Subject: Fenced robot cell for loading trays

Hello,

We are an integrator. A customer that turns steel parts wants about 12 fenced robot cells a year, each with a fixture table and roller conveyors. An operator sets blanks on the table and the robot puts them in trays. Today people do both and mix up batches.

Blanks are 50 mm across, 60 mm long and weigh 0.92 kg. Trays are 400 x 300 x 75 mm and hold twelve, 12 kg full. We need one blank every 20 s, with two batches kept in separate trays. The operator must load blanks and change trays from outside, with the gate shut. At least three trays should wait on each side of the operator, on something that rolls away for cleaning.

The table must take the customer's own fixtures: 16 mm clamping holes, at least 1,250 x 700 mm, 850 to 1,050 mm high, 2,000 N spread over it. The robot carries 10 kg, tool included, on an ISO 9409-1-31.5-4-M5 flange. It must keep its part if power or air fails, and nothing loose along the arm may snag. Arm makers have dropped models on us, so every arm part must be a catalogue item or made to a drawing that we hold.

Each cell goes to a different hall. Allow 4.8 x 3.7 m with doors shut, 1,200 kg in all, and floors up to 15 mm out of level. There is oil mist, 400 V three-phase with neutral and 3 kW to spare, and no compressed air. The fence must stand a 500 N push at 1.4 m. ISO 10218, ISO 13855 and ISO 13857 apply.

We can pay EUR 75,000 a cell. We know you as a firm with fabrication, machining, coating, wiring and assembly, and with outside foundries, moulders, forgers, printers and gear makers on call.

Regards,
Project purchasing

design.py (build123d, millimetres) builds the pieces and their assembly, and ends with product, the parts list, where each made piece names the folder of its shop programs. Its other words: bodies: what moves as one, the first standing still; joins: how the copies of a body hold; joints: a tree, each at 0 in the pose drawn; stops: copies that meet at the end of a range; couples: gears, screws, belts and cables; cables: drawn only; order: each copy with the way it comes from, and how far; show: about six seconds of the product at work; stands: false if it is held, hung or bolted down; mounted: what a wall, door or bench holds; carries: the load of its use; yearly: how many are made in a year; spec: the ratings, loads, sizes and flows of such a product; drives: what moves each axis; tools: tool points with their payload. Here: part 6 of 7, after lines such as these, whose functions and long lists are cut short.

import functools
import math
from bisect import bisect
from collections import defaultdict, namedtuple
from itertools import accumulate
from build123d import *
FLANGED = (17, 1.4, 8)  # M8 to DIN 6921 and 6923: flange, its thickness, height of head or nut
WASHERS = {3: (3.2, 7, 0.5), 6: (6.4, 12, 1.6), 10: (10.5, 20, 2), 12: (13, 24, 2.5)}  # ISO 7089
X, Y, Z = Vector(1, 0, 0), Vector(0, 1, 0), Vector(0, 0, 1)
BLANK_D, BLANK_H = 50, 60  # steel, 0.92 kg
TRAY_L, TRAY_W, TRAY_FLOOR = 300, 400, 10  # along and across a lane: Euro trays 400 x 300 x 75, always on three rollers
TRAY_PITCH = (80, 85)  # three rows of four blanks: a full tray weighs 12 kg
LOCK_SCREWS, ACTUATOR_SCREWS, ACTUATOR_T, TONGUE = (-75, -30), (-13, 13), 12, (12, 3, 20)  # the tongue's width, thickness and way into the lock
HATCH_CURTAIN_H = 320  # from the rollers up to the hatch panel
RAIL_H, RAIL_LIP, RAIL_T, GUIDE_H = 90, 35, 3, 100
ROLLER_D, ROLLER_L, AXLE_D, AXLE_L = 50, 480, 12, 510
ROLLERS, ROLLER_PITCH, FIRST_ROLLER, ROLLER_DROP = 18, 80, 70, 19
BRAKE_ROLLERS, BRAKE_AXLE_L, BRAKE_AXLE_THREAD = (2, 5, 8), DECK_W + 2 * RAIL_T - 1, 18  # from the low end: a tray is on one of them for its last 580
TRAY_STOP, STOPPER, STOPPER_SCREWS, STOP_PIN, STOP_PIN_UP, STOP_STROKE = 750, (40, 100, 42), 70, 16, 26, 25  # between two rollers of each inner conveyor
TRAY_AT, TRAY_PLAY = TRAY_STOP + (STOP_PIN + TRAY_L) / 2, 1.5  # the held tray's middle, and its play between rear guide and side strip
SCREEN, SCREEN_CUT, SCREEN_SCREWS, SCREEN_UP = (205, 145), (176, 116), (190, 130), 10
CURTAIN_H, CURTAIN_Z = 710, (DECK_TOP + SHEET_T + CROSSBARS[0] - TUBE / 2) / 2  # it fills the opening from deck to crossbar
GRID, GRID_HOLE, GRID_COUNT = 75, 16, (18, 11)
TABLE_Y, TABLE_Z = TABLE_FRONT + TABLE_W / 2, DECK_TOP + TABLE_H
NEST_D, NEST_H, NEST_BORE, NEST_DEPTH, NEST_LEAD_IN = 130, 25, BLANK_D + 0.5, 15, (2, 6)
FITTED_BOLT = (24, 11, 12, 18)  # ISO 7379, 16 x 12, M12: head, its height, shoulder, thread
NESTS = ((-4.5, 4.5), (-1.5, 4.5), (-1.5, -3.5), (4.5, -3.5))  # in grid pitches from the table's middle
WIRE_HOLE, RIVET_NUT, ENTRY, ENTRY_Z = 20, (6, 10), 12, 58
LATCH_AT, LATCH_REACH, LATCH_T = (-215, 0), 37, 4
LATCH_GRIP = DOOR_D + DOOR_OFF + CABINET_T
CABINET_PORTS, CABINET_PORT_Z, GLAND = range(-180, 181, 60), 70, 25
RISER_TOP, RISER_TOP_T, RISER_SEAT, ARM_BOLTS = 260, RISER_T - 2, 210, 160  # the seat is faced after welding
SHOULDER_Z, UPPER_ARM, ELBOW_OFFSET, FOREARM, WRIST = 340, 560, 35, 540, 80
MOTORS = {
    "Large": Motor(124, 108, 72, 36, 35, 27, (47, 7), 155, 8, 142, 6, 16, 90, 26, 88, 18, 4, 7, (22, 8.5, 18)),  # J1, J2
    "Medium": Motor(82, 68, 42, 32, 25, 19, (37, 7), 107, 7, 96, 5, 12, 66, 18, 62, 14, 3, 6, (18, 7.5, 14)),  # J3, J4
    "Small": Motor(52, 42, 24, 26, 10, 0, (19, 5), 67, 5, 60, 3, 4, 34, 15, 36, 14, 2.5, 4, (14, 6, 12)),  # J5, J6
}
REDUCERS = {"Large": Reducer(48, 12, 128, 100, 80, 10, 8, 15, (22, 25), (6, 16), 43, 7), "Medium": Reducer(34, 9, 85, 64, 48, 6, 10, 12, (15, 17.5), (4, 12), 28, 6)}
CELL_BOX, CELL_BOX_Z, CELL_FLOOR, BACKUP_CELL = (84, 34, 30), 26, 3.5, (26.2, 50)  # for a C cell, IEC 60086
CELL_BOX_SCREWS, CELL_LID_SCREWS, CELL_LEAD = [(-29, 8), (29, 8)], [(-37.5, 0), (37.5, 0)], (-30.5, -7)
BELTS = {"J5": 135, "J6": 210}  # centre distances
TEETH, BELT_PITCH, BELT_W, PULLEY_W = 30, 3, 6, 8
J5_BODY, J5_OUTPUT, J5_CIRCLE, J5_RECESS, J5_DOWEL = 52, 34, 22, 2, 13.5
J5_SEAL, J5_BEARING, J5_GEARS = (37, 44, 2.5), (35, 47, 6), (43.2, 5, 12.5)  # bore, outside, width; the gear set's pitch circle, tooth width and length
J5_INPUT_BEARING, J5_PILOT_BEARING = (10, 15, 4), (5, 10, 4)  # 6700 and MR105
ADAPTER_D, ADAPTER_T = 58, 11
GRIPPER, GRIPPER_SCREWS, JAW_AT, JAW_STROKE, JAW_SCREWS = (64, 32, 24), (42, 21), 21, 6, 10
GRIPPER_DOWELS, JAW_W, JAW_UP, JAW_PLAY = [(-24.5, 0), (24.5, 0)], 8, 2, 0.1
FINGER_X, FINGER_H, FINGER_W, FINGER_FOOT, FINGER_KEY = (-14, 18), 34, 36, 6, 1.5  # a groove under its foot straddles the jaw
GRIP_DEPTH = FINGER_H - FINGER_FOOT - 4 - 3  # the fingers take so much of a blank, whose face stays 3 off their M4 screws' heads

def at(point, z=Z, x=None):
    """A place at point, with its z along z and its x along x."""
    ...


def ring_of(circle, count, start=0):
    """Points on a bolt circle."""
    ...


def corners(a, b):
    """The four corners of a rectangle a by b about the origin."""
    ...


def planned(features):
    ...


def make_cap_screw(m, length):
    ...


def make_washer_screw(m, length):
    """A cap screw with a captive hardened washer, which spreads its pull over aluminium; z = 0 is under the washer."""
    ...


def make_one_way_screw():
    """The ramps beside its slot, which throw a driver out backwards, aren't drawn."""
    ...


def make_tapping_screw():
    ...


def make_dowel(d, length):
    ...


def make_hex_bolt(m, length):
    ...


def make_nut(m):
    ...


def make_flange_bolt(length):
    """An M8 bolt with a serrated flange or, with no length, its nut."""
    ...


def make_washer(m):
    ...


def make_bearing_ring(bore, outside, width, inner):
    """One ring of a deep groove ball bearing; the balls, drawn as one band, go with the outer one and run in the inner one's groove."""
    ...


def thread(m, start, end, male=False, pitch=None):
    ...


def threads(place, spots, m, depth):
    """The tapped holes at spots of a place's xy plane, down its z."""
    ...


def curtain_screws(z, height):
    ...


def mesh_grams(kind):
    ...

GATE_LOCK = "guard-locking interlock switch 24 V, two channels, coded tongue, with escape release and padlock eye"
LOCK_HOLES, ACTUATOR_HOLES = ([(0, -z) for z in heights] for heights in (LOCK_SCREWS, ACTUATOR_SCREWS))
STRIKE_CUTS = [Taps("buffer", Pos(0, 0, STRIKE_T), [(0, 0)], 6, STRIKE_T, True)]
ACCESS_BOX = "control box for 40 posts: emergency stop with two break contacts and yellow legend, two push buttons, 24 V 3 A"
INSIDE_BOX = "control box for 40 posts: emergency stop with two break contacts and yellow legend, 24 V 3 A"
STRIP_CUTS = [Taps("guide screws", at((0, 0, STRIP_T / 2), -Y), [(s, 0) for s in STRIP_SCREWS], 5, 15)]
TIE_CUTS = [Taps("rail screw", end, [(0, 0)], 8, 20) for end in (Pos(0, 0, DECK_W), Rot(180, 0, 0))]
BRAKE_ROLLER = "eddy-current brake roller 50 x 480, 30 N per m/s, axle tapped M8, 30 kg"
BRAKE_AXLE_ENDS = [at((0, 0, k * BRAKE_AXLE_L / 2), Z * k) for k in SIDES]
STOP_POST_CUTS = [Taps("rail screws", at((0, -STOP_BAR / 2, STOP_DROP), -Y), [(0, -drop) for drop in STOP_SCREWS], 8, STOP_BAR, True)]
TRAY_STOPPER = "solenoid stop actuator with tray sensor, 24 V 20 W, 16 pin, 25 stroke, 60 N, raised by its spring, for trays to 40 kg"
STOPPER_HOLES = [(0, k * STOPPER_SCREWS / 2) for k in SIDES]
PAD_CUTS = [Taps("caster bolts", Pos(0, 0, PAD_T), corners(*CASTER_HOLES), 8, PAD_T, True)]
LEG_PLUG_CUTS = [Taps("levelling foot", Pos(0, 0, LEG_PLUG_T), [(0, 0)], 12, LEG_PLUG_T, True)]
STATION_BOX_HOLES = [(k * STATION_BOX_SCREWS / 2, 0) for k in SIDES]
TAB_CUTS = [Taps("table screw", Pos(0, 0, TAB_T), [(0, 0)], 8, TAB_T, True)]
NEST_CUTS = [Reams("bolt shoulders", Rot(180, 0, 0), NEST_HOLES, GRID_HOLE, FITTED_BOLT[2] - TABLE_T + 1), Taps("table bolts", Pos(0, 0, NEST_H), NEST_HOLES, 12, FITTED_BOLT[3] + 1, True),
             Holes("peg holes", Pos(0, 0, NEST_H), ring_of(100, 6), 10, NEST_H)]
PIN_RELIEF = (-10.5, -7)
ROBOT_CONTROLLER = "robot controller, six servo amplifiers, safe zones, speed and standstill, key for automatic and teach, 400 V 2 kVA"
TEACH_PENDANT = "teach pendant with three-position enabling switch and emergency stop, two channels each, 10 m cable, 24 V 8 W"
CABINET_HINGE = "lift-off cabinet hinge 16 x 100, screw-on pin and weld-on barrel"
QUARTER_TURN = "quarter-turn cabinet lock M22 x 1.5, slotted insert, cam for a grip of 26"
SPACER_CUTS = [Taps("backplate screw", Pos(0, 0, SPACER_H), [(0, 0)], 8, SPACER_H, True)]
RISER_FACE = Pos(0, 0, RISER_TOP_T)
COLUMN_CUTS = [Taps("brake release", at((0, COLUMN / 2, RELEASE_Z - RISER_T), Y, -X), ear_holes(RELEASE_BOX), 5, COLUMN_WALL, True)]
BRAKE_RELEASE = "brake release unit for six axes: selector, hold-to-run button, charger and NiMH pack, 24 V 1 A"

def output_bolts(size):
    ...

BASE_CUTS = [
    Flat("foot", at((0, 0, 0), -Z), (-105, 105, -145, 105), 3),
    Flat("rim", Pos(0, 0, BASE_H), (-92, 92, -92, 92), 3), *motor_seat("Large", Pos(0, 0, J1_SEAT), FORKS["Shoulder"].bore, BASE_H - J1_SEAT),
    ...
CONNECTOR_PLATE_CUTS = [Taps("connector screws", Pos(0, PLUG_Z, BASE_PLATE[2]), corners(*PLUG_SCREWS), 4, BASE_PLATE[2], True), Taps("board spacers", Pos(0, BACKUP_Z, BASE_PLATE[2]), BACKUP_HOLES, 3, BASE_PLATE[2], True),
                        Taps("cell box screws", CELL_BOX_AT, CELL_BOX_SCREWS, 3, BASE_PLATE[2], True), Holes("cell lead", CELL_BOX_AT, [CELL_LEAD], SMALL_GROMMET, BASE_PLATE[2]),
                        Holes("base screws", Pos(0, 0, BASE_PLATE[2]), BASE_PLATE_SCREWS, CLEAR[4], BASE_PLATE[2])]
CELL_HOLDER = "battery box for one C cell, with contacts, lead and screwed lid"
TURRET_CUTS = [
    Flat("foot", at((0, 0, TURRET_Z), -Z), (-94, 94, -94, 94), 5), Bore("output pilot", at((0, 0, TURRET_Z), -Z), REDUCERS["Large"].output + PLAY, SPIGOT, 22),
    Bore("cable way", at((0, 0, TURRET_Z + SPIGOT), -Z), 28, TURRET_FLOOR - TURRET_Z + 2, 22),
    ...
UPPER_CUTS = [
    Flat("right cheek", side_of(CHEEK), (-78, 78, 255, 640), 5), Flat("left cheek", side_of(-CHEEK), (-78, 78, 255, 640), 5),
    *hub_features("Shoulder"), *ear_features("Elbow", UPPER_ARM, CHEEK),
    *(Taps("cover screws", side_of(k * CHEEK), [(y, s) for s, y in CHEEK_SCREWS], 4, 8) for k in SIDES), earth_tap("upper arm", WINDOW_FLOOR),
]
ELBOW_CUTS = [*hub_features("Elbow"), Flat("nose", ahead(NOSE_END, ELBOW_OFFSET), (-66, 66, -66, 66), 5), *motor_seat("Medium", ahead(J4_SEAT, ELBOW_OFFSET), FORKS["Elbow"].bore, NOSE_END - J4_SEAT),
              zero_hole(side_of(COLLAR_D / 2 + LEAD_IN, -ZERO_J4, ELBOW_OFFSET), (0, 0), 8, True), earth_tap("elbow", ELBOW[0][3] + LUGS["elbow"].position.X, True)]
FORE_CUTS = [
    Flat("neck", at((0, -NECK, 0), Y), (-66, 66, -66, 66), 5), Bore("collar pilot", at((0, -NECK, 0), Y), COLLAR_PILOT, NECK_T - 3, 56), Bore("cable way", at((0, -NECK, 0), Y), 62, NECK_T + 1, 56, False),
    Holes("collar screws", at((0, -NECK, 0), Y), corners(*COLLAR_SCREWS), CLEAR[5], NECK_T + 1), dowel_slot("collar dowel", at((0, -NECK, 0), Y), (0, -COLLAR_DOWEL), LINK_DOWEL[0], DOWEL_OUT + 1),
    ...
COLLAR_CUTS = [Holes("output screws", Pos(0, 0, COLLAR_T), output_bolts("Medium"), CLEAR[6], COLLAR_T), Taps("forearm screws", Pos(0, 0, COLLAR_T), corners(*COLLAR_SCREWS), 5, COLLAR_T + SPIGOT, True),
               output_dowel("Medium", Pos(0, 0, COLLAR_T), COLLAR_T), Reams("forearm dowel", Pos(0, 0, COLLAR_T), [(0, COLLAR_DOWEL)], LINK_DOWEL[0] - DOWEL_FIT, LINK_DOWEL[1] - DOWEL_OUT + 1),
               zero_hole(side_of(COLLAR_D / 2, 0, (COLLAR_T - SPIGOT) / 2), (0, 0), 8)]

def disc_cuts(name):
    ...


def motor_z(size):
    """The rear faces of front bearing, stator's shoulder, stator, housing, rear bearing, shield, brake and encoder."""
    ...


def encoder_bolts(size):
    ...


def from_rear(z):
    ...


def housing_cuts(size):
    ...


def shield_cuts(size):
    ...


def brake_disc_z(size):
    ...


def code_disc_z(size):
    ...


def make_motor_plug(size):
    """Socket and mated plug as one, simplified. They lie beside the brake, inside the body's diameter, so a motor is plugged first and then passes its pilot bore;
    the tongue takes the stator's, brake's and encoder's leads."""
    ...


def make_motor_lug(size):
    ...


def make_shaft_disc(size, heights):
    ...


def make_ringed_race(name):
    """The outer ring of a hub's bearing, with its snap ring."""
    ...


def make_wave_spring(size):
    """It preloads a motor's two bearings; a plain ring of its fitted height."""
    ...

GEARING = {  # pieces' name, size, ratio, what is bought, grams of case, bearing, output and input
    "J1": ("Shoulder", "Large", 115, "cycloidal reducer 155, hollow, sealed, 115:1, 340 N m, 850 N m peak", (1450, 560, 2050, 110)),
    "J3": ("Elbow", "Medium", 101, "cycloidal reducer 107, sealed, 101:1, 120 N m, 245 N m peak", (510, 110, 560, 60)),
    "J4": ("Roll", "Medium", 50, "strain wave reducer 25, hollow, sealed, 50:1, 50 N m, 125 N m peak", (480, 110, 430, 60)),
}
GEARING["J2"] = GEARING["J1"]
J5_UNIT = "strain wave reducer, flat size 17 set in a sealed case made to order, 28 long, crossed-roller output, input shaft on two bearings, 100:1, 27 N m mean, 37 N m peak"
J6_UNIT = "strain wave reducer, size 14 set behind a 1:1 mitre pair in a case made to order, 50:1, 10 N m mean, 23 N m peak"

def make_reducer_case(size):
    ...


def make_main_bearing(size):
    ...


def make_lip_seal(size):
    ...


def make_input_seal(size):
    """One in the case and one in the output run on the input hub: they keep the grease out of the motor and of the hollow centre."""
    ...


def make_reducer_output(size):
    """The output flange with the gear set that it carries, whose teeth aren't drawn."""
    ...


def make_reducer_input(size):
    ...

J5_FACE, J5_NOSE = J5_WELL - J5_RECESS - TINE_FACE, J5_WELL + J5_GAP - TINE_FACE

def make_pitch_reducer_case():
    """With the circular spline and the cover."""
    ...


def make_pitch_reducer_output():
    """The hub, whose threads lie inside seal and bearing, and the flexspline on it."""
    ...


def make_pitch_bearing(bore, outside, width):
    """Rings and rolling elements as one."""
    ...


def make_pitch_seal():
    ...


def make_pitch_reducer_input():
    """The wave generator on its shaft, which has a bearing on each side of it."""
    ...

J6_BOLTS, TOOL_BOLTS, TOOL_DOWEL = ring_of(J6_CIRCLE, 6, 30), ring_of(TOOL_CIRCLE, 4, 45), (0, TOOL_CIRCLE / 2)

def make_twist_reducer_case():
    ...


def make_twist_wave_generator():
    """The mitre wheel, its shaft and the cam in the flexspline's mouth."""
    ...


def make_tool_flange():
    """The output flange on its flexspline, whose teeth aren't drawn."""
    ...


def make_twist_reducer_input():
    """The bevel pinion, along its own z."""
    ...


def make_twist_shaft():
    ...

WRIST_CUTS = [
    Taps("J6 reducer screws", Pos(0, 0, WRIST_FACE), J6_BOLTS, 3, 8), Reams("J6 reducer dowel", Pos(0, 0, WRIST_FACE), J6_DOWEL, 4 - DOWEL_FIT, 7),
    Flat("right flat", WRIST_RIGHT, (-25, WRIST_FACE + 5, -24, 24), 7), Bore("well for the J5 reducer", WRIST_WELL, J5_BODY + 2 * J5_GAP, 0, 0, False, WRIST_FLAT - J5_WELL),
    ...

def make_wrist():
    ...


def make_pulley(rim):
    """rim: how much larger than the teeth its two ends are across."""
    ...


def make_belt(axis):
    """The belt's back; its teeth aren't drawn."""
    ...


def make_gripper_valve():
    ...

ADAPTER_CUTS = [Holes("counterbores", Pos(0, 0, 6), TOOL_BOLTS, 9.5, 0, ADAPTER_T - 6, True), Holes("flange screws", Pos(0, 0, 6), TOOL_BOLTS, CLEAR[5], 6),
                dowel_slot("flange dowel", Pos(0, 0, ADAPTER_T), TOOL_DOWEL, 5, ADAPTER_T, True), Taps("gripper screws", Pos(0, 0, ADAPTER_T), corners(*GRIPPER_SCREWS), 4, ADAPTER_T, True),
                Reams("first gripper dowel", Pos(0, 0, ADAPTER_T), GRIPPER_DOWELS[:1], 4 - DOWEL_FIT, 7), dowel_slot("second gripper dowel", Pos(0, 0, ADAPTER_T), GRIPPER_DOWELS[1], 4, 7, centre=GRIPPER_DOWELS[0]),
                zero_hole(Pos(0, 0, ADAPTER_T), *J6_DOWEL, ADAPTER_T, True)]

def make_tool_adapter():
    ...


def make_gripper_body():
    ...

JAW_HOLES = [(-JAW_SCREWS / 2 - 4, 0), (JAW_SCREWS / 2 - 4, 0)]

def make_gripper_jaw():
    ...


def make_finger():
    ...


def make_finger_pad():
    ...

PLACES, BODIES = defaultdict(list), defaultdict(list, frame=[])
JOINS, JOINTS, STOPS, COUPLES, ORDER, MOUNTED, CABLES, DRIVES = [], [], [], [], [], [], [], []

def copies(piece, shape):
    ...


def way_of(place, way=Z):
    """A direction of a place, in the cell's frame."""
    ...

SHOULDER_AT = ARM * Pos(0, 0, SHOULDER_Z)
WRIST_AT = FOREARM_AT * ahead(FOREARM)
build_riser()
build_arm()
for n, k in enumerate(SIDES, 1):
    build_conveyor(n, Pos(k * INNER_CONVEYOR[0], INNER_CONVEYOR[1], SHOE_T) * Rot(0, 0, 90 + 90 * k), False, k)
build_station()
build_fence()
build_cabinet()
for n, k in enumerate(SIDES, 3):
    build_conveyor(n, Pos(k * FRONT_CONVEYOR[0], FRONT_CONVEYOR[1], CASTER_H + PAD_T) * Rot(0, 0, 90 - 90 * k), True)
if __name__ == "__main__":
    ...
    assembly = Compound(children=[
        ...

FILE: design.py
        *copies("Large motor plug", make_motor_plug("Large")),  # Large motor plug
        *copies("Medium motor plug", make_motor_plug("Medium")),  # Medium motor plug
        *copies("Small motor plug", make_motor_plug("Small")),  # Small motor plug
        *copies("Large motor lug", make_motor_lug("Large")),  # Large motor lug
        *copies("Medium motor lug", make_motor_lug("Medium")),  # Medium motor lug
        *copies("Small motor lug", make_motor_lug("Small")),  # Small motor lug
        *copies("Large brake disc", make_shaft_disc("Large", brake_disc_z)),  # Large brake disc
        *copies("Medium brake disc", make_shaft_disc("Medium", brake_disc_z)),  # Medium brake disc
        *copies("Small brake disc", make_shaft_disc("Small", brake_disc_z)),  # Small brake disc
        *copies("Large code disc", make_shaft_disc("Large", code_disc_z)),  # Large code disc
        *copies("Medium code disc", make_shaft_disc("Medium", code_disc_z)),  # Medium code disc
        *copies("Small code disc", make_shaft_disc("Small", code_disc_z)),  # Small code disc
        *copies("Inner ring 6807", make_bearing_ring(35, 47, 7, True)),  # Inner ring 6807
        *copies("Outer ring 6807", make_bearing_ring(35, 47, 7, False)),  # Outer ring 6807
        *copies("Inner ring 6908", make_bearing_ring(40, 62, 12, True)),  # Inner ring 6908
        *copies("Outer ring 6908", make_ringed_race("Shoulder")),  # Outer ring 6908
        *copies("Inner ring 6806", make_bearing_ring(30, 42, 7, True)),  # Inner ring 6806
        *copies("Outer ring 6806", make_ringed_race("Elbow")),  # Outer ring 6806
        *copies("Inner ring 6805", make_bearing_ring(25, 37, 7, True)),  # Inner ring 6805
        *copies("Outer ring 6805", make_bearing_ring(25, 37, 7, False)),  # Outer ring 6805
        *copies("Inner ring 6800", make_bearing_ring(10, 19, 5, True)),  # Inner ring 6800
        *copies("Outer ring 6800", make_bearing_ring(10, 19, 5, False)),  # Outer ring 6800
        *copies("Large wave spring", make_wave_spring("Large")),  # Large wave spring
        *copies("Medium wave spring", make_wave_spring("Medium")),  # Medium wave spring
        *copies("Small wave spring", make_wave_spring("Small")),  # Small wave spring
        *copies("Shoulder reducer case", make_reducer_case("Large")),  # Shoulder reducer case
        *copies("Elbow reducer case", make_reducer_case("Medium")),  # Elbow reducer case
        *copies("Roll reducer case", make_reducer_case("Medium")),  # Roll reducer case
        *copies("Shoulder main bearing", make_main_bearing("Large")),  # Shoulder main bearing
        *copies("Elbow main bearing", make_main_bearing("Medium")),  # Elbow main bearing
        *copies("Roll main bearing", make_main_bearing("Medium")),  # Roll main bearing
        *copies("Shoulder lip seal", make_lip_seal("Large")),  # Shoulder lip seal
        *copies("Elbow lip seal", make_lip_seal("Medium")),  # Elbow lip seal
        *copies("Roll lip seal", make_lip_seal("Medium")),  # Roll lip seal
        *copies("Shoulder input seal", make_input_seal("Large")),  # Shoulder input seal
        *copies("Elbow input seal", make_input_seal("Medium")),  # Elbow input seal
        *copies("Roll input seal", make_input_seal("Medium")),  # Roll input seal
        *copies("Shoulder reducer output", make_reducer_output("Large")),  # Shoulder reducer output
        *copies("Elbow reducer output", make_reducer_output("Medium")),  # Elbow reducer output
        *copies("Roll reducer output", make_reducer_output("Medium")),  # Roll reducer output
        *copies("Shoulder reducer input", make_reducer_input("Large")),  # Shoulder reducer input
        *copies("Elbow reducer input", make_reducer_input("Medium")),  # Elbow reducer input
        *copies("Roll reducer input", make_reducer_input("Medium")),  # Roll reducer input
        *copies("Pitch reducer case", make_pitch_reducer_case()),  # Pitch reducer case
        *copies("Pitch reducer output", make_pitch_reducer_output()),  # Pitch reducer output

        *copies("Pitch reducer input", make_pitch_reducer_input()),  # Pitch reducer input
        *copies("Pitch lip seal", make_pitch_seal()),  # Pitch lip seal
        *copies("Pitch main bearing", make_pitch_bearing(*J5_BEARING)),  # Pitch main bearing
        *copies("Pitch input bearing", make_pitch_bearing(*J5_INPUT_BEARING)),  # Pitch input bearing
        *copies("Pitch pilot bearing", make_pitch_bearing(*J5_PILOT_BEARING)),  # Pitch pilot bearing
        *copies("Twist reducer case", make_twist_reducer_case()),  # Twist reducer case
        *copies("Tool flange", make_tool_flange()),  # Tool flange
        *copies("Twist reducer input", make_twist_reducer_input()),  # Twist reducer input
        *copies("Twist wave generator", make_twist_wave_generator()),  # Twist wave generator
        *copies("Twist shaft", make_twist_shaft()),  # Twist shaft
        *copies("Wrist", make_wrist()),  # Wrist
        *copies("Pulley", make_pulley(4)),  # Pulley
        *copies("Plain pulley", make_pulley(-3)),  # Plain pulley
        *copies("J5 belt", make_belt("J5")),  # J5 belt
        *copies("J6 belt", make_belt("J6")),  # J6 belt
        *copies("Gripper valve", make_gripper_valve()),  # Gripper valve
        *copies("Tool adapter", make_tool_adapter()),  # Tool adapter
        *copies("Tool dowel", make_dowel(5, 12)),  # Tool dowel
        *copies("Gripper body", make_gripper_body()),  # Gripper body
        *copies("Gripper jaw", make_gripper_jaw()),  # Gripper jaw
        *copies("Finger", make_finger()),  # Finger
        *copies("Finger pad", make_finger_pad()),  # Finger pad
        *copies("Bolt M8x12", make_hex_bolt(8, 12)),  # Bolt M8x12
        *copies("Flange bolt M8x16", make_flange_bolt(16)),  # Flange bolt M8x16
        *copies("Flange bolt M8x60", make_flange_bolt(60)),  # Flange bolt M8x60
        *copies("Flange bolt M8x80", make_flange_bolt(80)),  # Flange bolt M8x80
        *copies("Flange bolt M8x100", make_flange_bolt(100)),  # Flange bolt M8x100
        *copies("Flange bolt M8x120", make_flange_bolt(120)),  # Flange bolt M8x120
        *copies("Flange nut M8", make_flange_bolt(0)),  # Flange nut M8
        *copies("Nut M6", make_nut(6)),  # Nut M6
        *copies("Nut M12", make_nut(12)),  # Nut M12
        *copies("Screw M2.5x10", make_cap_screw(2.5, 10)),  # Screw M2.5x10
        *copies("Screw M2.5x14", make_cap_screw(2.5, 14)),  # Screw M2.5x14
        *copies("Screw M2.5x16", make_cap_screw(2.5, 16)),  # Screw M2.5x16
        *copies("Screw M3x5", make_cap_screw(3, 5)),  # Screw M3x5
        *copies("Screw M3x8", make_cap_screw(3, 8)),  # Screw M3x8
        *copies("Screw M3x12", make_cap_screw(3, 12)),  # Screw M3x12
        *copies("Screw M3x14", make_cap_screw(3, 14)),  # Screw M3x14
        *copies("Screw M3x16", make_cap_screw(3, 16)),  # Screw M3x16
        *copies("Screw M3x30", make_cap_screw(3, 30)),  # Screw M3x30
        *copies("Screw M4x8", make_cap_screw(4, 8)),  # Screw M4x8
        *copies("Screw M4x10", make_cap_screw(4, 10)),  # Screw M4x10
        *copies("Screw M4x12", make_cap_screw(4, 12)),  # Screw M4x12
        *copies("Screw M4x14", make_cap_screw(4, 14)),  # Screw M4x14
        *copies("Screw M4x16", make_cap_screw(4, 16)),  # Screw M4x16
        *copies("Screw M4x20", make_cap_screw(4, 20)),  # Screw M4x20
        *copies("Screw M4x25", make_cap_screw(4, 25)),  # Screw M4x25
        *copies("Screw M5x12", make_cap_screw(5, 12)),  # Screw M5x12
        *copies("Screw M5x16", make_cap_screw(5, 16)),  # Screw M5x16
        *copies("Screw M5x20", make_cap_screw(5, 20)),  # Screw M5x20
        *copies("Screw M5x25", make_cap_screw(5, 25)),  # Screw M5x25
        *copies("Screw M6x10", make_cap_screw(6, 10)),  # Screw M6x10
        *copies("Screw M6x30", make_cap_screw(6, 30)),  # Screw M6x30
        *copies("Screw M8x12", make_cap_screw(8, 12)),  # Screw M8x12
        *copies("Screw M8x16", make_cap_screw(8, 16)),  # Screw M8x16
        *copies("Screw M8x20", make_cap_screw(8, 20)),  # Screw M8x20
        *copies("Washer screw M6x20", make_washer_screw(6, 20)),  # Washer screw M6x20
        *copies("Washer screw M6x25", make_washer_screw(6, 25)),  # Washer screw M6x25
        *copies("Washer screw M10x25", make_washer_screw(10, 25)),  # Washer screw M10x25
        *copies("Washer screw M10x30", make_washer_screw(10, 30)),  # Washer screw M10x30
        *copies("One-way screw M5x12", make_one_way_screw()),  # One-way screw M5x12
        *copies("Tapping screw", make_tapping_screw()),  # Tapping screw
        *copies("Dowel 4x12", make_dowel(4, 12)),  # Dowel 4x12
        *copies("Dowel 5x12", make_dowel(5, 12)),  # Dowel 5x12
        *copies("Dowel 6x16", make_dowel(6, 16)),  # Dowel 6x16
        *copies("Dowel 8x20", make_dowel(8, 20)),  # Dowel 8x20
        *copies("Washer M3", make_washer(3)),  # Washer M3
        *copies("Washer M6", make_washer(6)),  # Washer M6
        *copies("Washer M12", make_washer(12)),  # Washer M12
    ])

STEEL, SHEET, CASTING, ALLOY = "mild steel S235", "steel DC01", "aluminium A356", "aluminium 6061-T6"
BLACK, YELLOW, GREY, CHARCOAL, PALE, SLATE = "#141415 paint", "#e6d21e paint", "#484849 paint", "#2a2b2e paint", "#b0b1b2 paint", "#78807c paint"
ARM_YELLOW = "#f0d81c paint"


def made(folder, material, finish, planned=()):
    return {"folder": folder, "material": material, "finish": finish, **({"threads": planned} if planned else {})}


def bought(name, finish, grams, material, tapped=()):
    return {"bought": name, "finish": finish, "grams": grams, "material": material, **({"threads": tapped} if tapped else {})}


def flange_bolt(length):
    return bought(f"serrated flange bolt DIN 6921 M8 x {length}, class 8.8", "zinc steel", round(9 + 0.35 * length), "bolt steel 23MnB4", [thread(8, (0, 0, 0), (0, 0, -length), True)])


def washer_screw(m, length, grams):
    return bought(f"socket head screw M{m} x {length}, class 12.9, with captive hardened washer", "blackened steel", grams, "alloy steel 42CrMo4", [thread(m, (0, 0, 0), (0, 0, WASHERS[m][2] - length), True)])


def light_curtain(half, height, grams):
    return bought(f"safety light curtain {half}, {height} long, 14 mm, 12 ms, 24 V 4 W", "black plastic", grams, "aluminium 6063-T6", threads(at((0, 0, 0), -X, Z), [(z, 0) for z in curtain_screws(0, height)], 5, 14))


def reach(tips, twist=0, up=Z):
    """The pose that brings the finger tips to a point of the cell, square to a floor that looks toward up."""
    dx, dy, dz = tips + up * (WRIST + ADAPTER_T + GRIPPER[2] + JAW_UP + FINGER_H) - SHOULDER_AT.position
    out, forearm = math.hypot(dx, dy), math.hypot(FOREARM, ELBOW_OFFSET)
    span, lean, swing = math.hypot(out, dz), math.degrees(math.atan2(out, dz)), math.degrees(math.atan2(dx, -dy))
    shoulder, wrist = (math.degrees(math.acos((a * a + span * span - b * b) / (2 * a * span))) for a, b in ((UPPER_ARM, forearm), (forearm, UPPER_ARM)))
    pitch = lean + wrist - 90 + math.degrees(math.atan2(ELBOW_OFFSET, FOREARM))
    hand = -up.rotate(Axis.Z, -swing).rotate(Axis.X, -pitch)
    angles = (swing, lean - shoulder, pitch - lean + shoulder, math.degrees(math.atan2(hand.X, -hand.Z)), hand.get_angle(-Y), twist)
    return {f"J{k}": round(angle, 2) for k, angle in enumerate(angles, 1)}


def in_tray(lane, row, column):
    """The finger tips' place for a blank in the tray that a lane's stop holds, in pitches from its middle."""
    return (PLACES["Stopper body"][lane] * Pos(TRAY_AT - TRAY_STOP + row * TRAY_PITCH[0], column * TRAY_PITCH[1], RAIL_H + ROLLER_D / 2 - ROLLER_DROP + TRAY_FLOOR + GRIP_AT)).position


GRIP_AT = BLANK_H - GRIP_DEPTH  # the finger tips, over a blank's foot
IN_NEST = Vector(NESTS[0][0] * GRID, TABLE_Y + NESTS[0][1] * GRID, TABLE_Z + NEST_H - NEST_DEPTH + GRIP_AT)
IN_TRAY, TRAY_UP = in_tray(1, -1, -1.5), way_of(PLACES["Stopper body"][1])

product = {
    "name": "Fenced robot cell with fixture table and roller conveyors",
    "yearly": 12,
    "pieces": {
        "Post": made("post", STEEL, BLACK),
        "Hatch post": made("hatch_post", STEEL, BLACK),
        "Lock post": made("lock_post", STEEL, BLACK),
        "Foot plate": made("foot_plate", STEEL, YELLOW),
        "Foot socket": made("foot_socket", STEEL, YELLOW),
        "Sleeve 25": made("sleeve_25", STEEL, "zinc steel"),
        "Sleeve 45": made("sleeve_45", STEEL, "zinc steel"),
        "Sleeve 65": made("sleeve_65", STEEL, "zinc steel"),
        "Sleeve 90": made("sleeve_90", STEEL, "zinc steel"),
        "Sleeve 105": made("sleeve_105", STEEL, "zinc steel"),
        "Tube cap": bought("ribbed end plug for 40 x 40 x 2 tube", "black plastic", 8, "HDPE"),
        "Panel upright": made("panel_upright", STEEL, BLACK),
        "Latch upright": made("latch_upright", STEEL, BLACK),
        "Hatch upright": made("hatch_upright", STEEL, BLACK),
        "Front rail": made("front_rail", STEEL, BLACK),
        "Wide side rail": made("wide_side_rail", STEEL, BLACK),
        "Hatch rail": made("hatch_rail", STEEL, BLACK),
        "Narrow side rail": made("narrow_side_rail", STEEL, BLACK),
        "Rear left rail": made("rear_left_rail", STEEL, BLACK),
        "Rear right rail": made("rear_right_rail", STEEL, BLACK),
        "Door rail": made("door_rail", STEEL, BLACK),
        "Front mesh": bought("welded wire mesh 25 x 50 x 2.5, cut to size", BLACK, mesh_grams("Front"), STEEL),
        "Wide side mesh": bought("welded wire mesh 25 x 50 x 2.5, cut to size", BLACK, mesh_grams("Wide side"), STEEL),
        "Hatch mesh": bought("welded wire mesh 25 x 50 x 2.5, cut to size", BLACK, mesh_grams("Hatch"), STEEL),
        "Narrow side mesh": bought("welded wire mesh 25 x 50 x 2.5, cut to size", BLACK, mesh_grams("Narrow side"), STEEL),
        "Rear left mesh": bought("welded wire mesh 25 x 50 x 2.5, cut to size", BLACK, mesh_grams("Rear left"), STEEL),
        "Rear right mesh": bought("welded wire mesh 25 x 50 x 2.5, cut to size", BLACK, mesh_grams("Rear right"), STEEL),
        "Door mesh": bought("welded wire mesh 25 x 50 x 2.5, cut to size", BLACK, mesh_grams("Door"), STEEL),
        "Hinge pin": bought("weld-on lift-off hinge 16 x 100", BLACK, 90, STEEL),
        "Hinge barrel": bought("weld-on lift-off hinge 16 x 100", BLACK, 70, STEEL),
        "Hinge block": made("hinge_block", STEEL, BLACK),
        "Gate knob": bought("knob 40 with M8 x 38 stud", "black plastic", 45, "PA6", [thread(8, (0, 0, 0), (0, 0, -38), True)]),
        "Gate lock": bought(GATE_LOCK, "#8c1418 plastic", 350, "PA6-GF30", threads(at((0, 0, 0), Y), LOCK_HOLES, 5, 12)),
        "Gate actuator": bought(GATE_LOCK, "zinc steel", 90, STEEL, threads(at((0, 0, 0), Y), ACTUATOR_HOLES, 5, ACTUATOR_T)),
        "Gate strike": made("gate_strike", STEEL, BLACK, planned(STRIKE_CUTS)),
        "Gate buffer": bought("rubber buffer 20 x 7.5 with M6 x 10 steel stud", "black rubber", 8, "rubber NR", [thread(6, (0, 0, 0), (0, 0, -10), True)]),
        "Hatch emitter": light_curtain("emitter", HATCH_CURTAIN_H, 350),
        "Hatch receiver": light_curtain("receiver with two outputs", HATCH_CURTAIN_H, 350),
        "Hatch pane": made("hatch_pane", "PET", "clear"),
        "Access box": bought(ACCESS_BOX, "black plastic", 220, "PA6-GF30"),
        "Access stop": bought(ACCESS_BOX, "#c0181a plastic", 40, "PA6"),
        "Request button": bought(ACCESS_BOX, "white plastic", 15, "PA6"),
        "Access reset": bought(ACCESS_BOX, "#1c2c8c plastic", 15, "PA6"),
        "Inside box": bought(INSIDE_BOX, "black plastic", 190, "PA6-GF30"),
        "Inside stop": bought(INSIDE_BOX, "#c0181a plastic", 40, "PA6"),
        "Left rail": made("left_rail", STEEL, GREY),
        "Right rail": made("right_rail", STEEL, GREY),
        "Guide": made("guide", STEEL, GREY),
        "Left hatch guide": made("left_hatch_guide", STEEL, GREY),
        "Right hatch guide": made("right_hatch_guide", STEEL, GREY),
        "Side strip": made("side_strip", "acetal (POM)", "black plastic", planned(STRIP_CUTS)),
        "Tie": made("tie", STEEL, "zinc steel", planned(TIE_CUTS)),
        "Roller": bought("gravity roller 50 x 480, sprung 12 mm axle, 30 kg", "#e6e8ea paint", 900, STEEL),
        "Roller axle": bought("gravity roller 50 x 480, sprung 12 mm axle, 30 kg", "zinc steel", 450, STEEL),
        "Brake roller": bought(BRAKE_ROLLER, "#e6e8ea paint", 900, STEEL),
        "Brake axle": bought(BRAKE_ROLLER, "zinc steel", 950, STEEL, [t for end in BRAKE_AXLE_ENDS for t in threads(end, [(0, 0)], 8, BRAKE_AXLE_THREAD)]),
        "Stop post": made("stop_post", STEEL, GREY, planned(STOP_POST_CUTS)),
        "Stop tie": made("stop_tie", STEEL, GREY),
        "Stop plate": made("stop_plate", STEEL, GREY),
        "Stop pad": bought("self-adhesive EPDM foam strip 60 x 20", "black rubber", 70, "foam"),
        "Stop rib": made("stop_rib", STEEL, GREY),
        "Cross tube": made("cross_tube", STEEL, GREY),
        "Stop bridge": made("stop_bridge", STEEL, GREY),
        "Stopper body": bought(TRAY_STOPPER, "black anodised aluminium", 750, ALLOY, threads(Rot(180, 0, 0), STOPPER_HOLES, 6, 10)),
        "Stopper pin": bought(TRAY_STOPPER, "steel", 140, STEEL),
        "Leg bracket": made("leg_bracket", STEEL, GREY),
        "Short leg": made("short_leg", STEEL, GREY),
        "Tall leg": made("tall_leg", STEEL, GREY),
        "Lower leg": made("lower_leg", STEEL, GREY),
        "Rung": made("rung", STEEL, "#77797c paint"),
        "Caster pad": made("caster_pad", STEEL, GREY, planned(PAD_CUTS)),
        "Leg shoe": made("leg_shoe", STEEL, GREY),
        "Caster plate": bought("swivel caster 100 with wheel brake, 150 kg", "#7b8092 paint", 250, STEEL),
        "Caster fork": bought("swivel caster 100 with wheel brake, 150 kg", "#7b8092 paint", 450, STEEL),
        "Caster wheel": bought("swivel caster 100 with wheel brake, 150 kg", "#9c1a16 plastic", 300, "TPU"),
        "Front upright": made("front_upright", STEEL, CHARCOAL),
        "Fence upright": made("fence_upright", STEEL, CHARCOAL),
        "Rear leg": made("rear_leg", STEEL, CHARCOAL),
        "Cross rail": made("cross_rail", STEEL, CHARCOAL),
        "Rear rail": made("rear_rail", STEEL, CHARCOAL),
        "Side rail": made("side_rail", STEEL, CHARCOAL),
        "Upright link": made("upright_link", STEEL, CHARCOAL),
        "Panel post": made("panel_post", STEEL, CHARCOAL),
        "Rivet nut": bought("flush blind rivet nut M4, 6 x 10", "zinc steel", 1, STEEL, threads(Location(), [(0, 0)], 4, RIVET_NUT[1])),
        "Leg plug": made("leg_plug", STEEL, CHARCOAL, planned(LEG_PLUG_CUTS)),
        "Levelling foot": bought("levelling foot 80 with a hole for a floor anchor, M12 x 70", "zinc steel", 300, STEEL, [thread(12, (0, 0, 20), (0, 0, 85), True)]),
        "Shelf": made("shelf", STEEL, PALE),
        "Deck": made("deck", STEEL, PALE),
        "Side pane": made("side_pane", "PET", "clear"),
        "Window pane": made("window_pane", "PET", "clear"),
        "Shelf side pane": made("shelf_side_pane", "PET", "clear"),
        "Shelf rear pane": made("shelf_rear_pane", "PET", "clear"),
        "Panel face": made("panel_face", STEEL, GREY),
        "Panel back": made("panel_back", STEEL, GREY),
        "Cable grommet": bought("push-in grommet for a 20 hole, 16 bore", "black rubber", 3, "rubber EPDM"),
        "Hose grommet": bought("push-in grommet for an 8 hole, 4 bore", "black rubber", 1, "rubber EPDM"),
        "Touch panel": bought("touch panel 7 inch, 24 V 10 W", "black plastic", 800, "PC-ABS", threads(Rot(180, 0, 0), corners(*SCREEN_SCREWS), 4, 9)),
        "Stop button": bought("emergency stop button 22 mm, two break contacts", "#c0181a plastic", 45, "PA6", [thread(22, (0, 0, 0), (0, 0, -16), True, 1)]),
        "Stop collar": bought("yellow legend ring 60 for a stop button", "#d8c01c plastic", 4, "PC"),
        "Reset button": bought("push button 22 mm, one make contact", "#1c2c8c plastic", 25, "PA6", [thread(22, (0, 0, 0), (0, 0, -16), True, 1)]),
        "Contact block": bought("contact block with ring nut for 22 mm buttons, 24 V 3 A", "black plastic", 20, "PA6", [thread(22, (0, 0, 0), (0, 0, -16), False, 1)]),
        "Button box": bought("button station, start and stop, 24 V 3 A", "#4a4b4d plastic", 260, "PC", threads(Rot(180, 0, 0), STATION_BOX_HOLES, 5, 12)),
        "Red button": bought("button station, start and stop, 24 V 3 A", "#c0181a plastic", 15, "PC"),
        "Green button": bought("button station, start and stop, 24 V 3 A", "#1e7a34 plastic", 15, "PC"),
        "Curtain emitter": light_curtain("emitter", CURTAIN_H, 800),
        "Curtain receiver": light_curtain("receiver with two outputs", CURTAIN_H, 800),
        "Tower base": bought("signal tower, three lamps, 24 V 6 W", "#23262e plastic", 120, "PC", threads(Rot(180, 0, 0), [(0, 0)], 8, 20)),
        "Green lamp": bought("signal tower, three lamps, 24 V 6 W", "#1e7a34 plastic", 60, "PC"),
        "Amber lamp": bought("signal tower, three lamps, 24 V 6 W", "#c8a818 plastic", 60, "PC"),
        "Red lamp": bought("signal tower, three lamps, 24 V 6 W", "#c0181a plastic", 60, "PC"),
        "Table top": made("table_top", STEEL, "#8a9092 paint"),
        "Table skirt": made("table_skirt", STEEL, GREY),
        "Table rib": made("table_rib", STEEL, GREY),
        "Table tab": made("table_tab", STEEL, GREY, planned(TAB_CUTS)),
        "Nest": made("nest", ALLOY, "#1c1c1e paint", planned(NEST_CUTS)),
        "Fitted bolt": bought("shoulder screw ISO 7379, 16 x 12, M12", "blackened steel", 70, "alloy steel 42CrMo4", [thread(12, (0, 0, -FITTED_BOLT[2]), (0, 0, -sum(FITTED_BOLT[2:])), True)]),
        "Locating pin": made("locating_pin", "steel C45", "blackened steel", [thread(12, (0, 0, -30), (0, 0, PIN_RELIEF[0]), True)]),
        "Controller": bought(ROBOT_CONTROLLER, "#a4a6a8 paint", 118000, STEEL),
        "Controller grille": bought(ROBOT_CONTROLLER, "#333436 plastic", 500, "ABS"),
        "Controller stop": bought(ROBOT_CONTROLLER, "#c0181a plastic", 40, "PA6"),
        "Mode switch": bought(ROBOT_CONTROLLER, "black plastic", 40, "PA6"),
        "Pendant": bought(TEACH_PENDANT, "#55575a plastic", 1000, "PC-ABS"),
        "Pendant stop": bought(TEACH_PENDANT, "#c0181a plastic", 40, "PA6"),
        "Compressor": bought("oil-free air compressor in a sound hood, with receiver, relief valve, filter-regulator and lockable dump valve, 230 V 550 W, 6 bar", "#8e2420 paint", 21000, STEEL),
        "Cabinet side": made("cabinet_side", SHEET, SLATE),
        "Cabinet hinge side": made("cabinet_hinge_side", SHEET, SLATE),
        "Hinge leaf": bought(CABINET_HINGE, BLACK, 120, STEEL),
        "Leaf barrel": bought(CABINET_HINGE, BLACK, 70, STEEL),
        "Cabinet back": made("cabinet_back", SHEET, SLATE),
        "Cable gland": bought("cable gland M25 x 1.5 with strain relief and locknut", "black plastic", 18, "PA6", [thread(GLAND, (0, 0, 0), (0, 0, -10), True, 1.5)]),
        "Gland nut": bought("cable gland M25 x 1.5 with strain relief and locknut", "black plastic", 4, "PA6", [thread(GLAND, (0, 0, 0), (0, 0, 6), False, 1.5)]),
        "Cabinet roof": made("cabinet_roof", SHEET, "#e4e6e6 paint"),
        "Blanking plug": bought("push-in blind grommet for a 6 hole", "black rubber", 0.5, "rubber EPDM"),
        "Cabinet floor": made("cabinet_floor", SHEET, SLATE),
        "Cabinet sill": made("cabinet_sill", SHEET, SLATE),
        "Cabinet door": made("cabinet_door", SHEET, "#707173 paint"),
        "Door peg": made("door_peg", STEEL, "#707173 paint"),
        "Door gasket": bought("self-adhesive EPDM foam strip 12 x 6", "black rubber", 40, "foam"),
        "Latch housing": bought(QUARTER_TURN, "#707173 paint", 35, "zinc", [thread(22, (0, 0, 0), (0, 0, -22), True, 1.5)]),
        "Latch nut": bought(QUARTER_TURN, "zinc steel", 10, STEEL, [thread(22, (0, 0, 0), (0, 0, -5), False, 1.5)]),
        "Latch spindle": bought(QUARTER_TURN, "#707173 paint", 25, "zinc", threads(at((0, 0, 0.2 - LATCH_GRIP - LATCH_T), -Z), [(0, 0)], 6, 12)),
        "Latch cam": bought(QUARTER_TURN, "zinc steel", 25, STEEL),
        "Earth stud": bought("earthing weld stud M6 x 14 with contact flange", "copper", 5, STEEL, [thread(6, (0, 0, 2), (0, 0, 14), True)]),
        "Earth lug": bought("ring terminal M6 for 6 mm2", "steel", 2, "copper"),
        "Isolator handle": bought("door-mounted isolator, three poles, 400 V 32 A, lockable", "#c8b41c plastic", 90, "PA6", [thread(22, (0, 0, 0), (0, 0, -16), True, 1)]),
        "Isolator": bought("door-mounted isolator, three poles, 400 V 32 A, lockable", "#55575a plastic", 220, "PA6", [thread(22, (0, 0, 0), (0, 0, -16), False, 1)]),
        "Backplate spacer": made("backplate_spacer", STEEL, SLATE, planned(SPACER_CUTS)),
        "Backplate": made("backplate", "galvanised steel DX51D", "zinc steel"),
        "DIN rail": bought("top-hat rail 35 x 7.5, EN 60715", "zinc steel", 150, STEEL),
        "Breaker": bought("circuit breaker, three poles, 400 V 16 A", "white plastic", 350, "PA6"),
        "Control breaker": bought("circuit breaker, three poles and neutral, 400 V 6 A", "white plastic", 450, "PA6"),
        "Contactor": bought("safety contactor 400 V 18 A, 24 V coil", "#55575a plastic", 500, "PA6"),
        "Power supply": bought("power supply 400 V to 24 V 10 A", "aluminium", 900, "aluminium 5052-H32"),
        "PLC": bought("PLC, 24 inputs, 16 outputs, 24 V 12 W", "#55575a plastic", 450, "PC-ABS"),
        "Safety relay": bought("configurable safety relay, 20 two-channel inputs, 8 outputs with delay, 24 V 5 W", "#d8c01c plastic", 300, "PA6"),
        "Brake relay": bought("safety relay with guided contacts, two channels, 24 V 6 A, 24 V 2 W coils", "#d8c01c plastic", 180, "PA6"),
        "Lane relay": bought("safety relay with guided contacts, two channels, 24 V 6 A, 24 V 2 W coils", "#d8c01c plastic", 180, "PA6"),
        "Terminal strip": bought("terminal strip, 56 triple-deck ways, 24 A, with earth terminals and six 2 A fuses for the 24 V lines", "#9a9c9e plastic", 500, "PA6"),
        "Riser base": made("riser_base", STEEL, CHARCOAL),
        "Riser column": made("riser_column", STEEL, CHARCOAL, planned(COLUMN_CUTS)),
        "Riser top": made("riser_top", STEEL, CHARCOAL, threads(RISER_FACE, corners(ARM_BOLTS, ARM_BOLTS), 10, RISER_TOP_T)),
        "Riser gusset": made("riser_gusset", STEEL, CHARCOAL),
        "Brake release": bought(BRAKE_RELEASE, "#4a4b4d plastic", 950, "PC"),
        "Release button": bought(BRAKE_RELEASE, "black plastic", 15, "PC"),
        "Base": made("base", CASTING, CHARCOAL, planned(BASE_CUTS)),
        "Connector plate": made("connector_plate", STEEL, CHARCOAL, planned(CONNECTOR_PLATE_CUTS)),
        "Arm connector": bought("keyed modular connector 16B with hood, four modules: 2 x 12 power pins 16 A, 42 signal pins 5 A, air", "#8c8f92 paint", 650, "aluminium A380"),
        "Cell box": bought(CELL_HOLDER, "black plastic", 45, "PA6", threads(Pos(0, 0, CELL_BOX[2]), CELL_LID_SCREWS, 3, 8)),
        "Cell lid": bought(CELL_HOLDER, "black plastic", 6, "PA6"),
        "Backup cell": bought("primary lithium cell ER26500, size C, 3.6 V 8.5 Ah, with built-in protection", "#5a2c8c plastic", 52, "stainless steel 304"),
        "Board spacer": bought("hexagon spacer M3 x 5, male and female", "brass", 1, "brass C360", [thread(3, (0, 0, 0), (0, 0, -4), True), thread(3, (0, 0, 5), (0, 0, 0.8))]),
        "Backup board": made("backup_board", "FR4", "green"),
        "Valve board": made("valve_board", "FR4", "green"),
        "Turret": made("turret", CASTING, ARM_YELLOW, planned(TURRET_CUTS)),
        "Shoulder cap": made("shoulder_cap", "PA12", ARM_YELLOW),
        "Upper arm": made("upper_arm", CASTING, ARM_YELLOW, planned(UPPER_CUTS)),
        "Cheek cover": made("cheek_cover", "PA12", ARM_YELLOW),
        "Elbow": made("elbow", CASTING, ARM_YELLOW, planned(ELBOW_CUTS)),
        "Forearm": made("forearm", CASTING, ARM_YELLOW, planned(FORE_CUTS)),
        "Forearm cover": made("forearm_cover", "PA12", ARM_YELLOW),
        "Forearm collar": made("forearm_collar", ALLOY, ARM_YELLOW, planned(COLLAR_CUTS)),
        "Shoulder disc": made("shoulder_disc", ALLOY, ARM_YELLOW, planned(disc_cuts("Shoulder"))),
        "Elbow disc": made("elbow_disc", ALLOY, ARM_YELLOW, planned(disc_cuts("Elbow"))),
        "Shoulder trunnion": made("shoulder_trunnion", "steel C45", "blackened steel"),
        "Elbow trunnion": made("elbow_trunnion", "steel C45", "blackened steel"),
        "Wrist trunnion": made("wrist_trunnion", "steel C45", "blackened steel"),
        "Shoulder liner": bought("flanged plastic bush 28 x 32 x 35", "#d8d4c4 plastic", 11, "acetal (POM)"),
        "Elbow liner": bought("flanged plastic bush 20 x 23 x 30", "#d8d4c4 plastic", 5, "acetal (POM)"),
        "Shoulder clip": bought("screw-on saddle with strap for a bundle 26 x 13", "black plastic", 2, "PA6"),
        "Elbow clip": bought("screw-on saddle with strap for a bundle 17 x 13", "black plastic", 2, "PA6"),
        "Link lug": bought("toothed flag terminal M4 for 1.5 mm2", "steel", 1, "brass C260"),
        "Large cable pipe": made("large_cable_pipe", "acetal (POM)", "black plastic"),
        "Medium cable pipe": made("medium_cable_pipe", "acetal (POM)", "black plastic"),
        "Large motor housing": made("large_motor_housing", ALLOY, "black anodised aluminium", planned(housing_cuts("Large"))),
        "Medium motor housing": made("medium_motor_housing", ALLOY, "black anodised aluminium", planned(housing_cuts("Medium"))),
        "Small motor housing": made("small_motor_housing", ALLOY, "black anodised aluminium", planned(housing_cuts("Small"))),
        "Large end shield": made("large_end_shield", ALLOY, "black anodised aluminium", planned(shield_cuts("Large"))),
        "Medium end shield": made("medium_end_shield", ALLOY, "black anodised aluminium", planned(shield_cuts("Medium"))),
        "Small end shield": made("small_end_shield", ALLOY, "black anodised aluminium", planned(shield_cuts("Small"))),
        "Large motor shaft": made("large_motor_shaft", "alloy steel 42CrMo4", "steel"),
        "Medium motor shaft": made("medium_motor_shaft", "alloy steel 42CrMo4", "steel"),
        "Small motor shaft": made("small_motor_shaft", "alloy steel 42CrMo4", "steel"),
        "Large stator": bought("frameless servo motor 108 x 36, 200 V 1 kW continuous, 3.6 N m, 11 N m peak, to 6000 rpm", "copper", 1190, "electrical steel M270-35A"),
        "Medium stator": bought("frameless servo motor 68 x 32, 200 V 600 W continuous, 1.5 N m, 4.5 N m peak, to 6000 rpm", "copper", 480, "electrical steel M270-35A"),
        "Small stator": bought("frameless servo motor 42 x 26, 200 V 220 W continuous, 0.35 N m, 1.1 N m peak, to 7000 rpm", "copper", 160, "electrical steel M270-35A"),
        "Large rotor": bought("frameless servo motor 108 x 36, 200 V 1 kW continuous, 3.6 N m, 11 N m peak, to 6000 rpm", "steel", 590, STEEL),
        "Medium rotor": bought("frameless servo motor 68 x 32, 200 V 600 W continuous, 1.5 N m, 4.5 N m peak, to 6000 rpm", "steel", 130, STEEL),
        "Small rotor": bought("frameless servo motor 42 x 26, 200 V 220 W continuous, 0.35 N m, 1.1 N m peak, to 7000 rpm", "steel", 45, STEEL),
        "Large brake": bought("spring-applied brake 88 x 18, 24 V 18 W, 6 N m", "zinc steel", 520, STEEL, threads(from_rear(motor_z("Large").brake), encoder_bolts("Large"), MOTORS["Large"].screw, 7)),
        "Medium brake": bought("spring-applied brake 62 x 14, 24 V 10 W, 2.2 N m", "zinc steel", 220, STEEL, threads(from_rear(motor_z("Medium").brake), encoder_bolts("Medium"), MOTORS["Medium"].screw, 7)),
        "Small brake": bought("spring-applied brake 36 x 14, 24 V 6 W, 0.4 N m", "zinc steel", 75, STEEL, threads(from_rear(motor_z("Small").brake), encoder_bolts("Small"), MOTORS["Small"].screw, 7)),
        "Large encoder": bought("absolute encoder 88, 20 bit, multi-turn with battery backup, 5 V", "#b01818 plastic", 70, "PBT-GF30"),
        "Medium encoder": bought("absolute encoder 62, 20 bit, multi-turn with battery backup, 5 V", "#b01818 plastic", 40, "PBT-GF30"),
        "Small encoder": bought("absolute encoder 36, 20 bit, multi-turn with battery backup, 5 V", "#b01818 plastic", 12, "PBT-GF30"),
        "Large motor plug": bought("keyed latching motor connector, socket and plug with strain relief, 4 pins 250 V 18 A and 8 signal pins", "black plastic", 9, "PA6"),
        "Medium motor plug": bought("keyed latching motor connector, socket and plug with strain relief, 4 pins 250 V 10 A and 8 signal pins", "black plastic", 6, "PA6"),
        "Small motor plug": bought("keyed latching motor connector, socket and plug with strain relief, 4 pins 250 V 3 A and 8 signal pins", "black plastic", 3, "PA6"),
        "Large motor lug": bought("toothed ring terminal M4 for 0.75 mm2", "steel", 0.4, "brass C260"),
        "Medium motor lug": bought("toothed ring terminal M3 for 0.5 mm2", "steel", 0.2, "brass C260"),
        "Small motor lug": bought("toothed ring terminal M2.5 for 0.25 mm2", "steel", 0.1, "brass C260"),
        "Large brake disc": bought("spring-applied brake 88 x 18, 24 V 18 W, 6 N m", "black plastic", 50, STEEL),
        "Medium brake disc": bought("spring-applied brake 62 x 14, 24 V 10 W, 2.2 N m", "black plastic", 20, STEEL),
        "Small brake disc": bought("spring-applied brake 36 x 14, 24 V 6 W, 0.4 N m", "black plastic", 10, STEEL),
        "Large code disc": bought("absolute encoder 88, 20 bit, multi-turn with battery backup, 5 V", "steel", 30, STEEL),
        "Medium code disc": bought("absolute encoder 62, 20 bit, multi-turn with battery backup, 5 V", "steel", 15, STEEL),
        "Small code disc": bought("absolute encoder 36, 20 bit, multi-turn with battery backup, 5 V", "steel", 6, STEEL),
        "Inner ring 6807": bought("ball bearing 6807-2RS, 35 x 47 x 7", "steel", 10, "bearing steel 100Cr6"),
        "Outer ring 6807": bought("ball bearing 6807-2RS, 35 x 47 x 7", "steel", 20, "bearing steel 100Cr6"),
        "Inner ring 6908": bought("ball bearing 6908-2RS NR, 40 x 62 x 12, with snap ring", "steel", 35, "bearing steel 100Cr6"),
        "Outer ring 6908": bought("ball bearing 6908-2RS NR, 40 x 62 x 12, with snap ring", "steel", 75, "bearing steel 100Cr6"),
        "Inner ring 6806": bought("ball bearing 6806-2RS NR, 30 x 42 x 7, with snap ring", "steel", 8, "bearing steel 100Cr6"),

        "Outer ring 6806": bought("ball bearing 6806-2RS NR, 30 x 42 x 7, with snap ring", "steel", 17, "bearing steel 100Cr6"),
        "Inner ring 6805": {"bought": "BEARING 6805"},
        "Outer ring 6805": {"bought": "BEARING 6805"},
        "Inner ring 6800": {"bought": "BEARING 6800"},
        "Outer ring 6800": {"bought": "BEARING 6800"},
        "Large wave spring": bought("wave spring for a 47 bearing, 2.4 free, 60 N at 1", "blackened steel", 2, "spring steel"),
        "Medium wave spring": bought("wave spring for a 37 bearing, 2.2 free, 45 N at 1", "blackened steel", 1, "spring steel"),
        "Small wave spring": bought("wave spring for a 19 bearing, 1.8 free, 20 N at 1", "blackened steel", 0.3, "spring steel"),
        "Shoulder reducer case": bought(GEARING["J1"][3], "blackened steel", GEARING["J1"][4][0], STEEL),
        "Elbow reducer case": bought(GEARING["J3"][3], "blackened steel", GEARING["J3"][4][0], STEEL),
        "Roll reducer case": bought(GEARING["J4"][3], "blackened steel", GEARING["J4"][4][0], STEEL),
        "Shoulder main bearing": bought(GEARING["J1"][3], "steel", GEARING["J1"][4][1], "bearing steel 100Cr6"),
        "Elbow main bearing": bought(GEARING["J3"][3], "steel", GEARING["J3"][4][1], "bearing steel 100Cr6"),
        "Roll main bearing": bought(GEARING["J4"][3], "steel", GEARING["J4"][4][1], "bearing steel 100Cr6"),
        "Shoulder lip seal": bought(GEARING["J1"][3], "black rubber", 15, "rubber NBR"),
        "Elbow lip seal": bought(GEARING["J3"][3], "black rubber", 15, "rubber NBR"),
        "Roll lip seal": bought(GEARING["J4"][3], "black rubber", 15, "rubber NBR"),
        "Shoulder input seal": bought(GEARING["J1"][3], "black rubber", 3, "rubber FKM"),
        "Elbow input seal": bought(GEARING["J3"][3], "black rubber", 3, "rubber FKM"),
        "Roll input seal": bought(GEARING["J4"][3], "black rubber", 3, "rubber FKM"),
        "Shoulder reducer output": bought(GEARING["J1"][3], "steel", GEARING["J1"][4][2], STEEL, threads(Pos(0, 0, REDUCERS["Large"].height), output_bolts("Large"), REDUCERS["Large"].m, REDUCERS["Large"].depth)),
        "Elbow reducer output": bought(GEARING["J3"][3], "steel", GEARING["J3"][4][2], STEEL, threads(Pos(0, 0, REDUCERS["Medium"].height), output_bolts("Medium"), REDUCERS["Medium"].m, REDUCERS["Medium"].depth)),
        "Roll reducer output": bought(GEARING["J4"][3], "steel", GEARING["J4"][4][2], STEEL, threads(Pos(0, 0, REDUCERS["Medium"].height), output_bolts("Medium"), REDUCERS["Medium"].m, REDUCERS["Medium"].depth)),
        "Shoulder reducer input": bought(GEARING["J1"][3], "brass", GEARING["J1"][4][3], STEEL),
        "Elbow reducer input": bought(GEARING["J3"][3], "brass", GEARING["J3"][4][3], STEEL),
        "Roll reducer input": bought(GEARING["J4"][3], "brass", GEARING["J4"][4][3], STEEL),
        "Pitch reducer case": bought(J5_UNIT, "blackened steel", 210, STEEL),
        "Pitch reducer output": bought(J5_UNIT, "steel", 100, STEEL, threads(from_rear(J5_FACE), ring_of(J5_CIRCLE, 6), 4, 8)),
        "Pitch reducer input": bought(J5_UNIT, "brass", 60, STEEL),
        "Pitch lip seal": bought(J5_UNIT, "black rubber", 1, "rubber NBR"),
        "Pitch main bearing": bought(J5_UNIT, "steel", 35, "bearing steel 100Cr6"),
        "Pitch input bearing": bought(J5_UNIT, "steel", 2, "bearing steel 100Cr6"),
        "Pitch pilot bearing": bought(J5_UNIT, "steel", 1.3, "bearing steel 100Cr6"),
        "Twist reducer case": bought(J6_UNIT, "blackened steel", 480, STEEL),
        "Tool flange": bought(J6_UNIT, "steel", 130, STEEL, threads(Pos(0, 0, WRIST), TOOL_BOLTS, 5, 6.5)),
        "Twist reducer input": bought(J6_UNIT, "brass", 12, STEEL),
        "Twist wave generator": bought(J6_UNIT, "brass", 70, STEEL),
        "Twist shaft": made("twist_shaft", "alloy steel 42CrMo4", "steel"),
        "Wrist": made("wrist", ALLOY, ARM_YELLOW, planned(WRIST_CUTS)),
        "Pulley": bought("timing pulley 3M, 30 teeth, 6 wide, flanged, 10 bore with flat", "aluminium", 11, "aluminium 6061-T6"),
        "Plain pulley": bought("timing pulley 3M, 30 teeth, 6 wide, no flanges, 10 bore with flat", "aluminium", 10, "aluminium 6061-T6"),
        "J5 belt": bought(f"timing belt 3M, {2 * BELTS['J5'] + TEETH * BELT_PITCH} long, 6 wide", "black rubber", 6, "rubber CR"),
        "J6 belt": bought(f"timing belt 3M, {2 * BELTS['J6'] + TEETH * BELT_PITCH} long, 6 wide", "black rubber", 6, "rubber CR"),
        "Gripper valve": bought("solenoid valve 3/2, 24 V 1 W, 4 mm push-in ports", "#d8d4c4 plastic", 25, "PBT-GF30"),
        "Tool adapter": made("tool_adapter", ALLOY, "black anodised aluminium", planned(ADAPTER_CUTS)),
        "Tool dowel": {"bought": "ISO2338 5x12"},
        "Gripper body": bought("parallel gripper 64, air cylinder opens it at 6 bar, spring closes it with 200 N, 6 mm a jaw", "#3a3b3d paint", 150, ALLOY),
        "Gripper jaw": bought("parallel gripper 64, air cylinder opens it at 6 bar, spring closes it with 200 N, 6 mm a jaw", "steel", 17, STEEL, threads(Location(), JAW_HOLES, 4, 8)),
        "Finger": made("finger", ALLOY, "black anodised aluminium"),
        "Finger pad": bought("self-adhesive gripper pad 15 x 20 x 1.5, 70 Shore A", "black rubber", 0.6, "rubber NBR"),
        "Rail filler": made("rail_filler", STEEL, GREY),
        "Bolt M8x12": {"bought": "ISO4017 M8x12"},
        "Flange bolt M8x16": flange_bolt(16),
        "Flange bolt M8x60": flange_bolt(60),
        "Flange bolt M8x80": flange_bolt(80),
        "Flange bolt M8x100": flange_bolt(100),
        "Flange bolt M8x120": flange_bolt(120),
        "Flange nut M8": bought("serrated flange nut DIN 6923 M8", "zinc steel", 7, STEEL, [thread(8, (0, 0, 0), (0, 0, FLANGED[2]))]),
        "Nut M6": {"bought": "ISO4032 M6"},
        "Nut M12": {"bought": "ISO4032 M12"},
        "Screw M2.5x10": {"bought": "ISO4762 M2.5x10"},
        "Screw M2.5x14": {"bought": "ISO4762 M2.5x14"},
        "Screw M2.5x16": {"bought": "ISO4762 M2.5x16"},
        "Screw M3x5": {"bought": "ISO4762 M3x5"},
        "Screw M3x8": {"bought": "ISO4762 M3x8"},
        "Screw M3x12": {"bought": "ISO4762 M3x12"},
        "Screw M3x14": {"bought": "ISO4762 M3x14"},
        "Screw M3x16": {"bought": "ISO4762 M3x16"},
        "Screw M3x30": {"bought": "ISO4762 M3x30"},
        "Screw M4x8": {"bought": "ISO4762 M4x8"},
        "Screw M4x10": {"bought": "ISO4762 M4x10"},
        "Screw M4x12": {"bought": "ISO4762 M4x12"},
        "Screw M4x14": {"bought": "ISO4762 M4x14"},
        "Screw M4x16": {"bought": "ISO4762 M4x16"},
        "Screw M4x20": {"bought": "ISO4762 M4x20"},
        "Screw M4x25": {"bought": "ISO4762 M4x25"},
        "Screw M5x12": {"bought": "ISO4762 M5x12"},
        "Screw M5x16": {"bought": "ISO4762 M5x16"},
        "Screw M5x20": {"bought": "ISO4762 M5x20"},
        "Screw M5x25": {"bought": "ISO4762 M5x25"},
        "Screw M6x10": {"bought": "ISO4762 M6x10"},
        "Screw M6x30": {"bought": "ISO4762 M6x30"},
        "Screw M8x12": {"bought": "ISO4762 M8x12"},
        "Screw M8x16": {"bought": "ISO4762 M8x16"},
        "Screw M8x20": {"bought": "ISO4762 M8x20"},
        "Washer screw M6x20": washer_screw(6, 20, 8),
        "Washer screw M6x25": washer_screw(6, 25, 9),
        "Washer screw M10x25": washer_screw(10, 25, 31),
        "Washer screw M10x30": washer_screw(10, 30, 34),
        "One-way screw M5x12": bought("one-way security screw M5 x 12, pan head", "steel", 3, "stainless steel 304", [thread(5, (0, 0, 0), (0, 0, -12), True)]),
        "Tapping screw": {"bought": "TAPPING 4.8x13"},
        "Dowel 4x12": {"bought": "ISO2338 4x12"},
        "Dowel 5x12": {"bought": "ISO2338 5x12"},
        "Dowel 6x16": {"bought": "ISO2338 6x16"},
        "Dowel 8x20": {"bought": "ISO2338 8x20"},
        "Washer M3": {"bought": "ISO7089 M3"},
        "Washer M6": {"bought": "ISO7089 M6"},
        "Washer M12": {"bought": "ISO7089 M12"},
    },
    "bodies": dict(BODIES),
    "joins": JOINS,
    "joints": JOINTS,
    "stops": STOPS,
    "couples": COUPLES,
    "order": ORDER,
    "stands": False,
    "mounted": MOUNTED,
    "carries": [{"on": ["Table top-1"], "newtons": 2000}, {"on": ["Roller-36"], "newtons": 300}],
    "drives": DRIVES,
    "tools": [{"on": "Tool flange-1", "at": list((WRIST_AT * Pos(0, 0, WRIST)).position), "payload_kg": 10}],
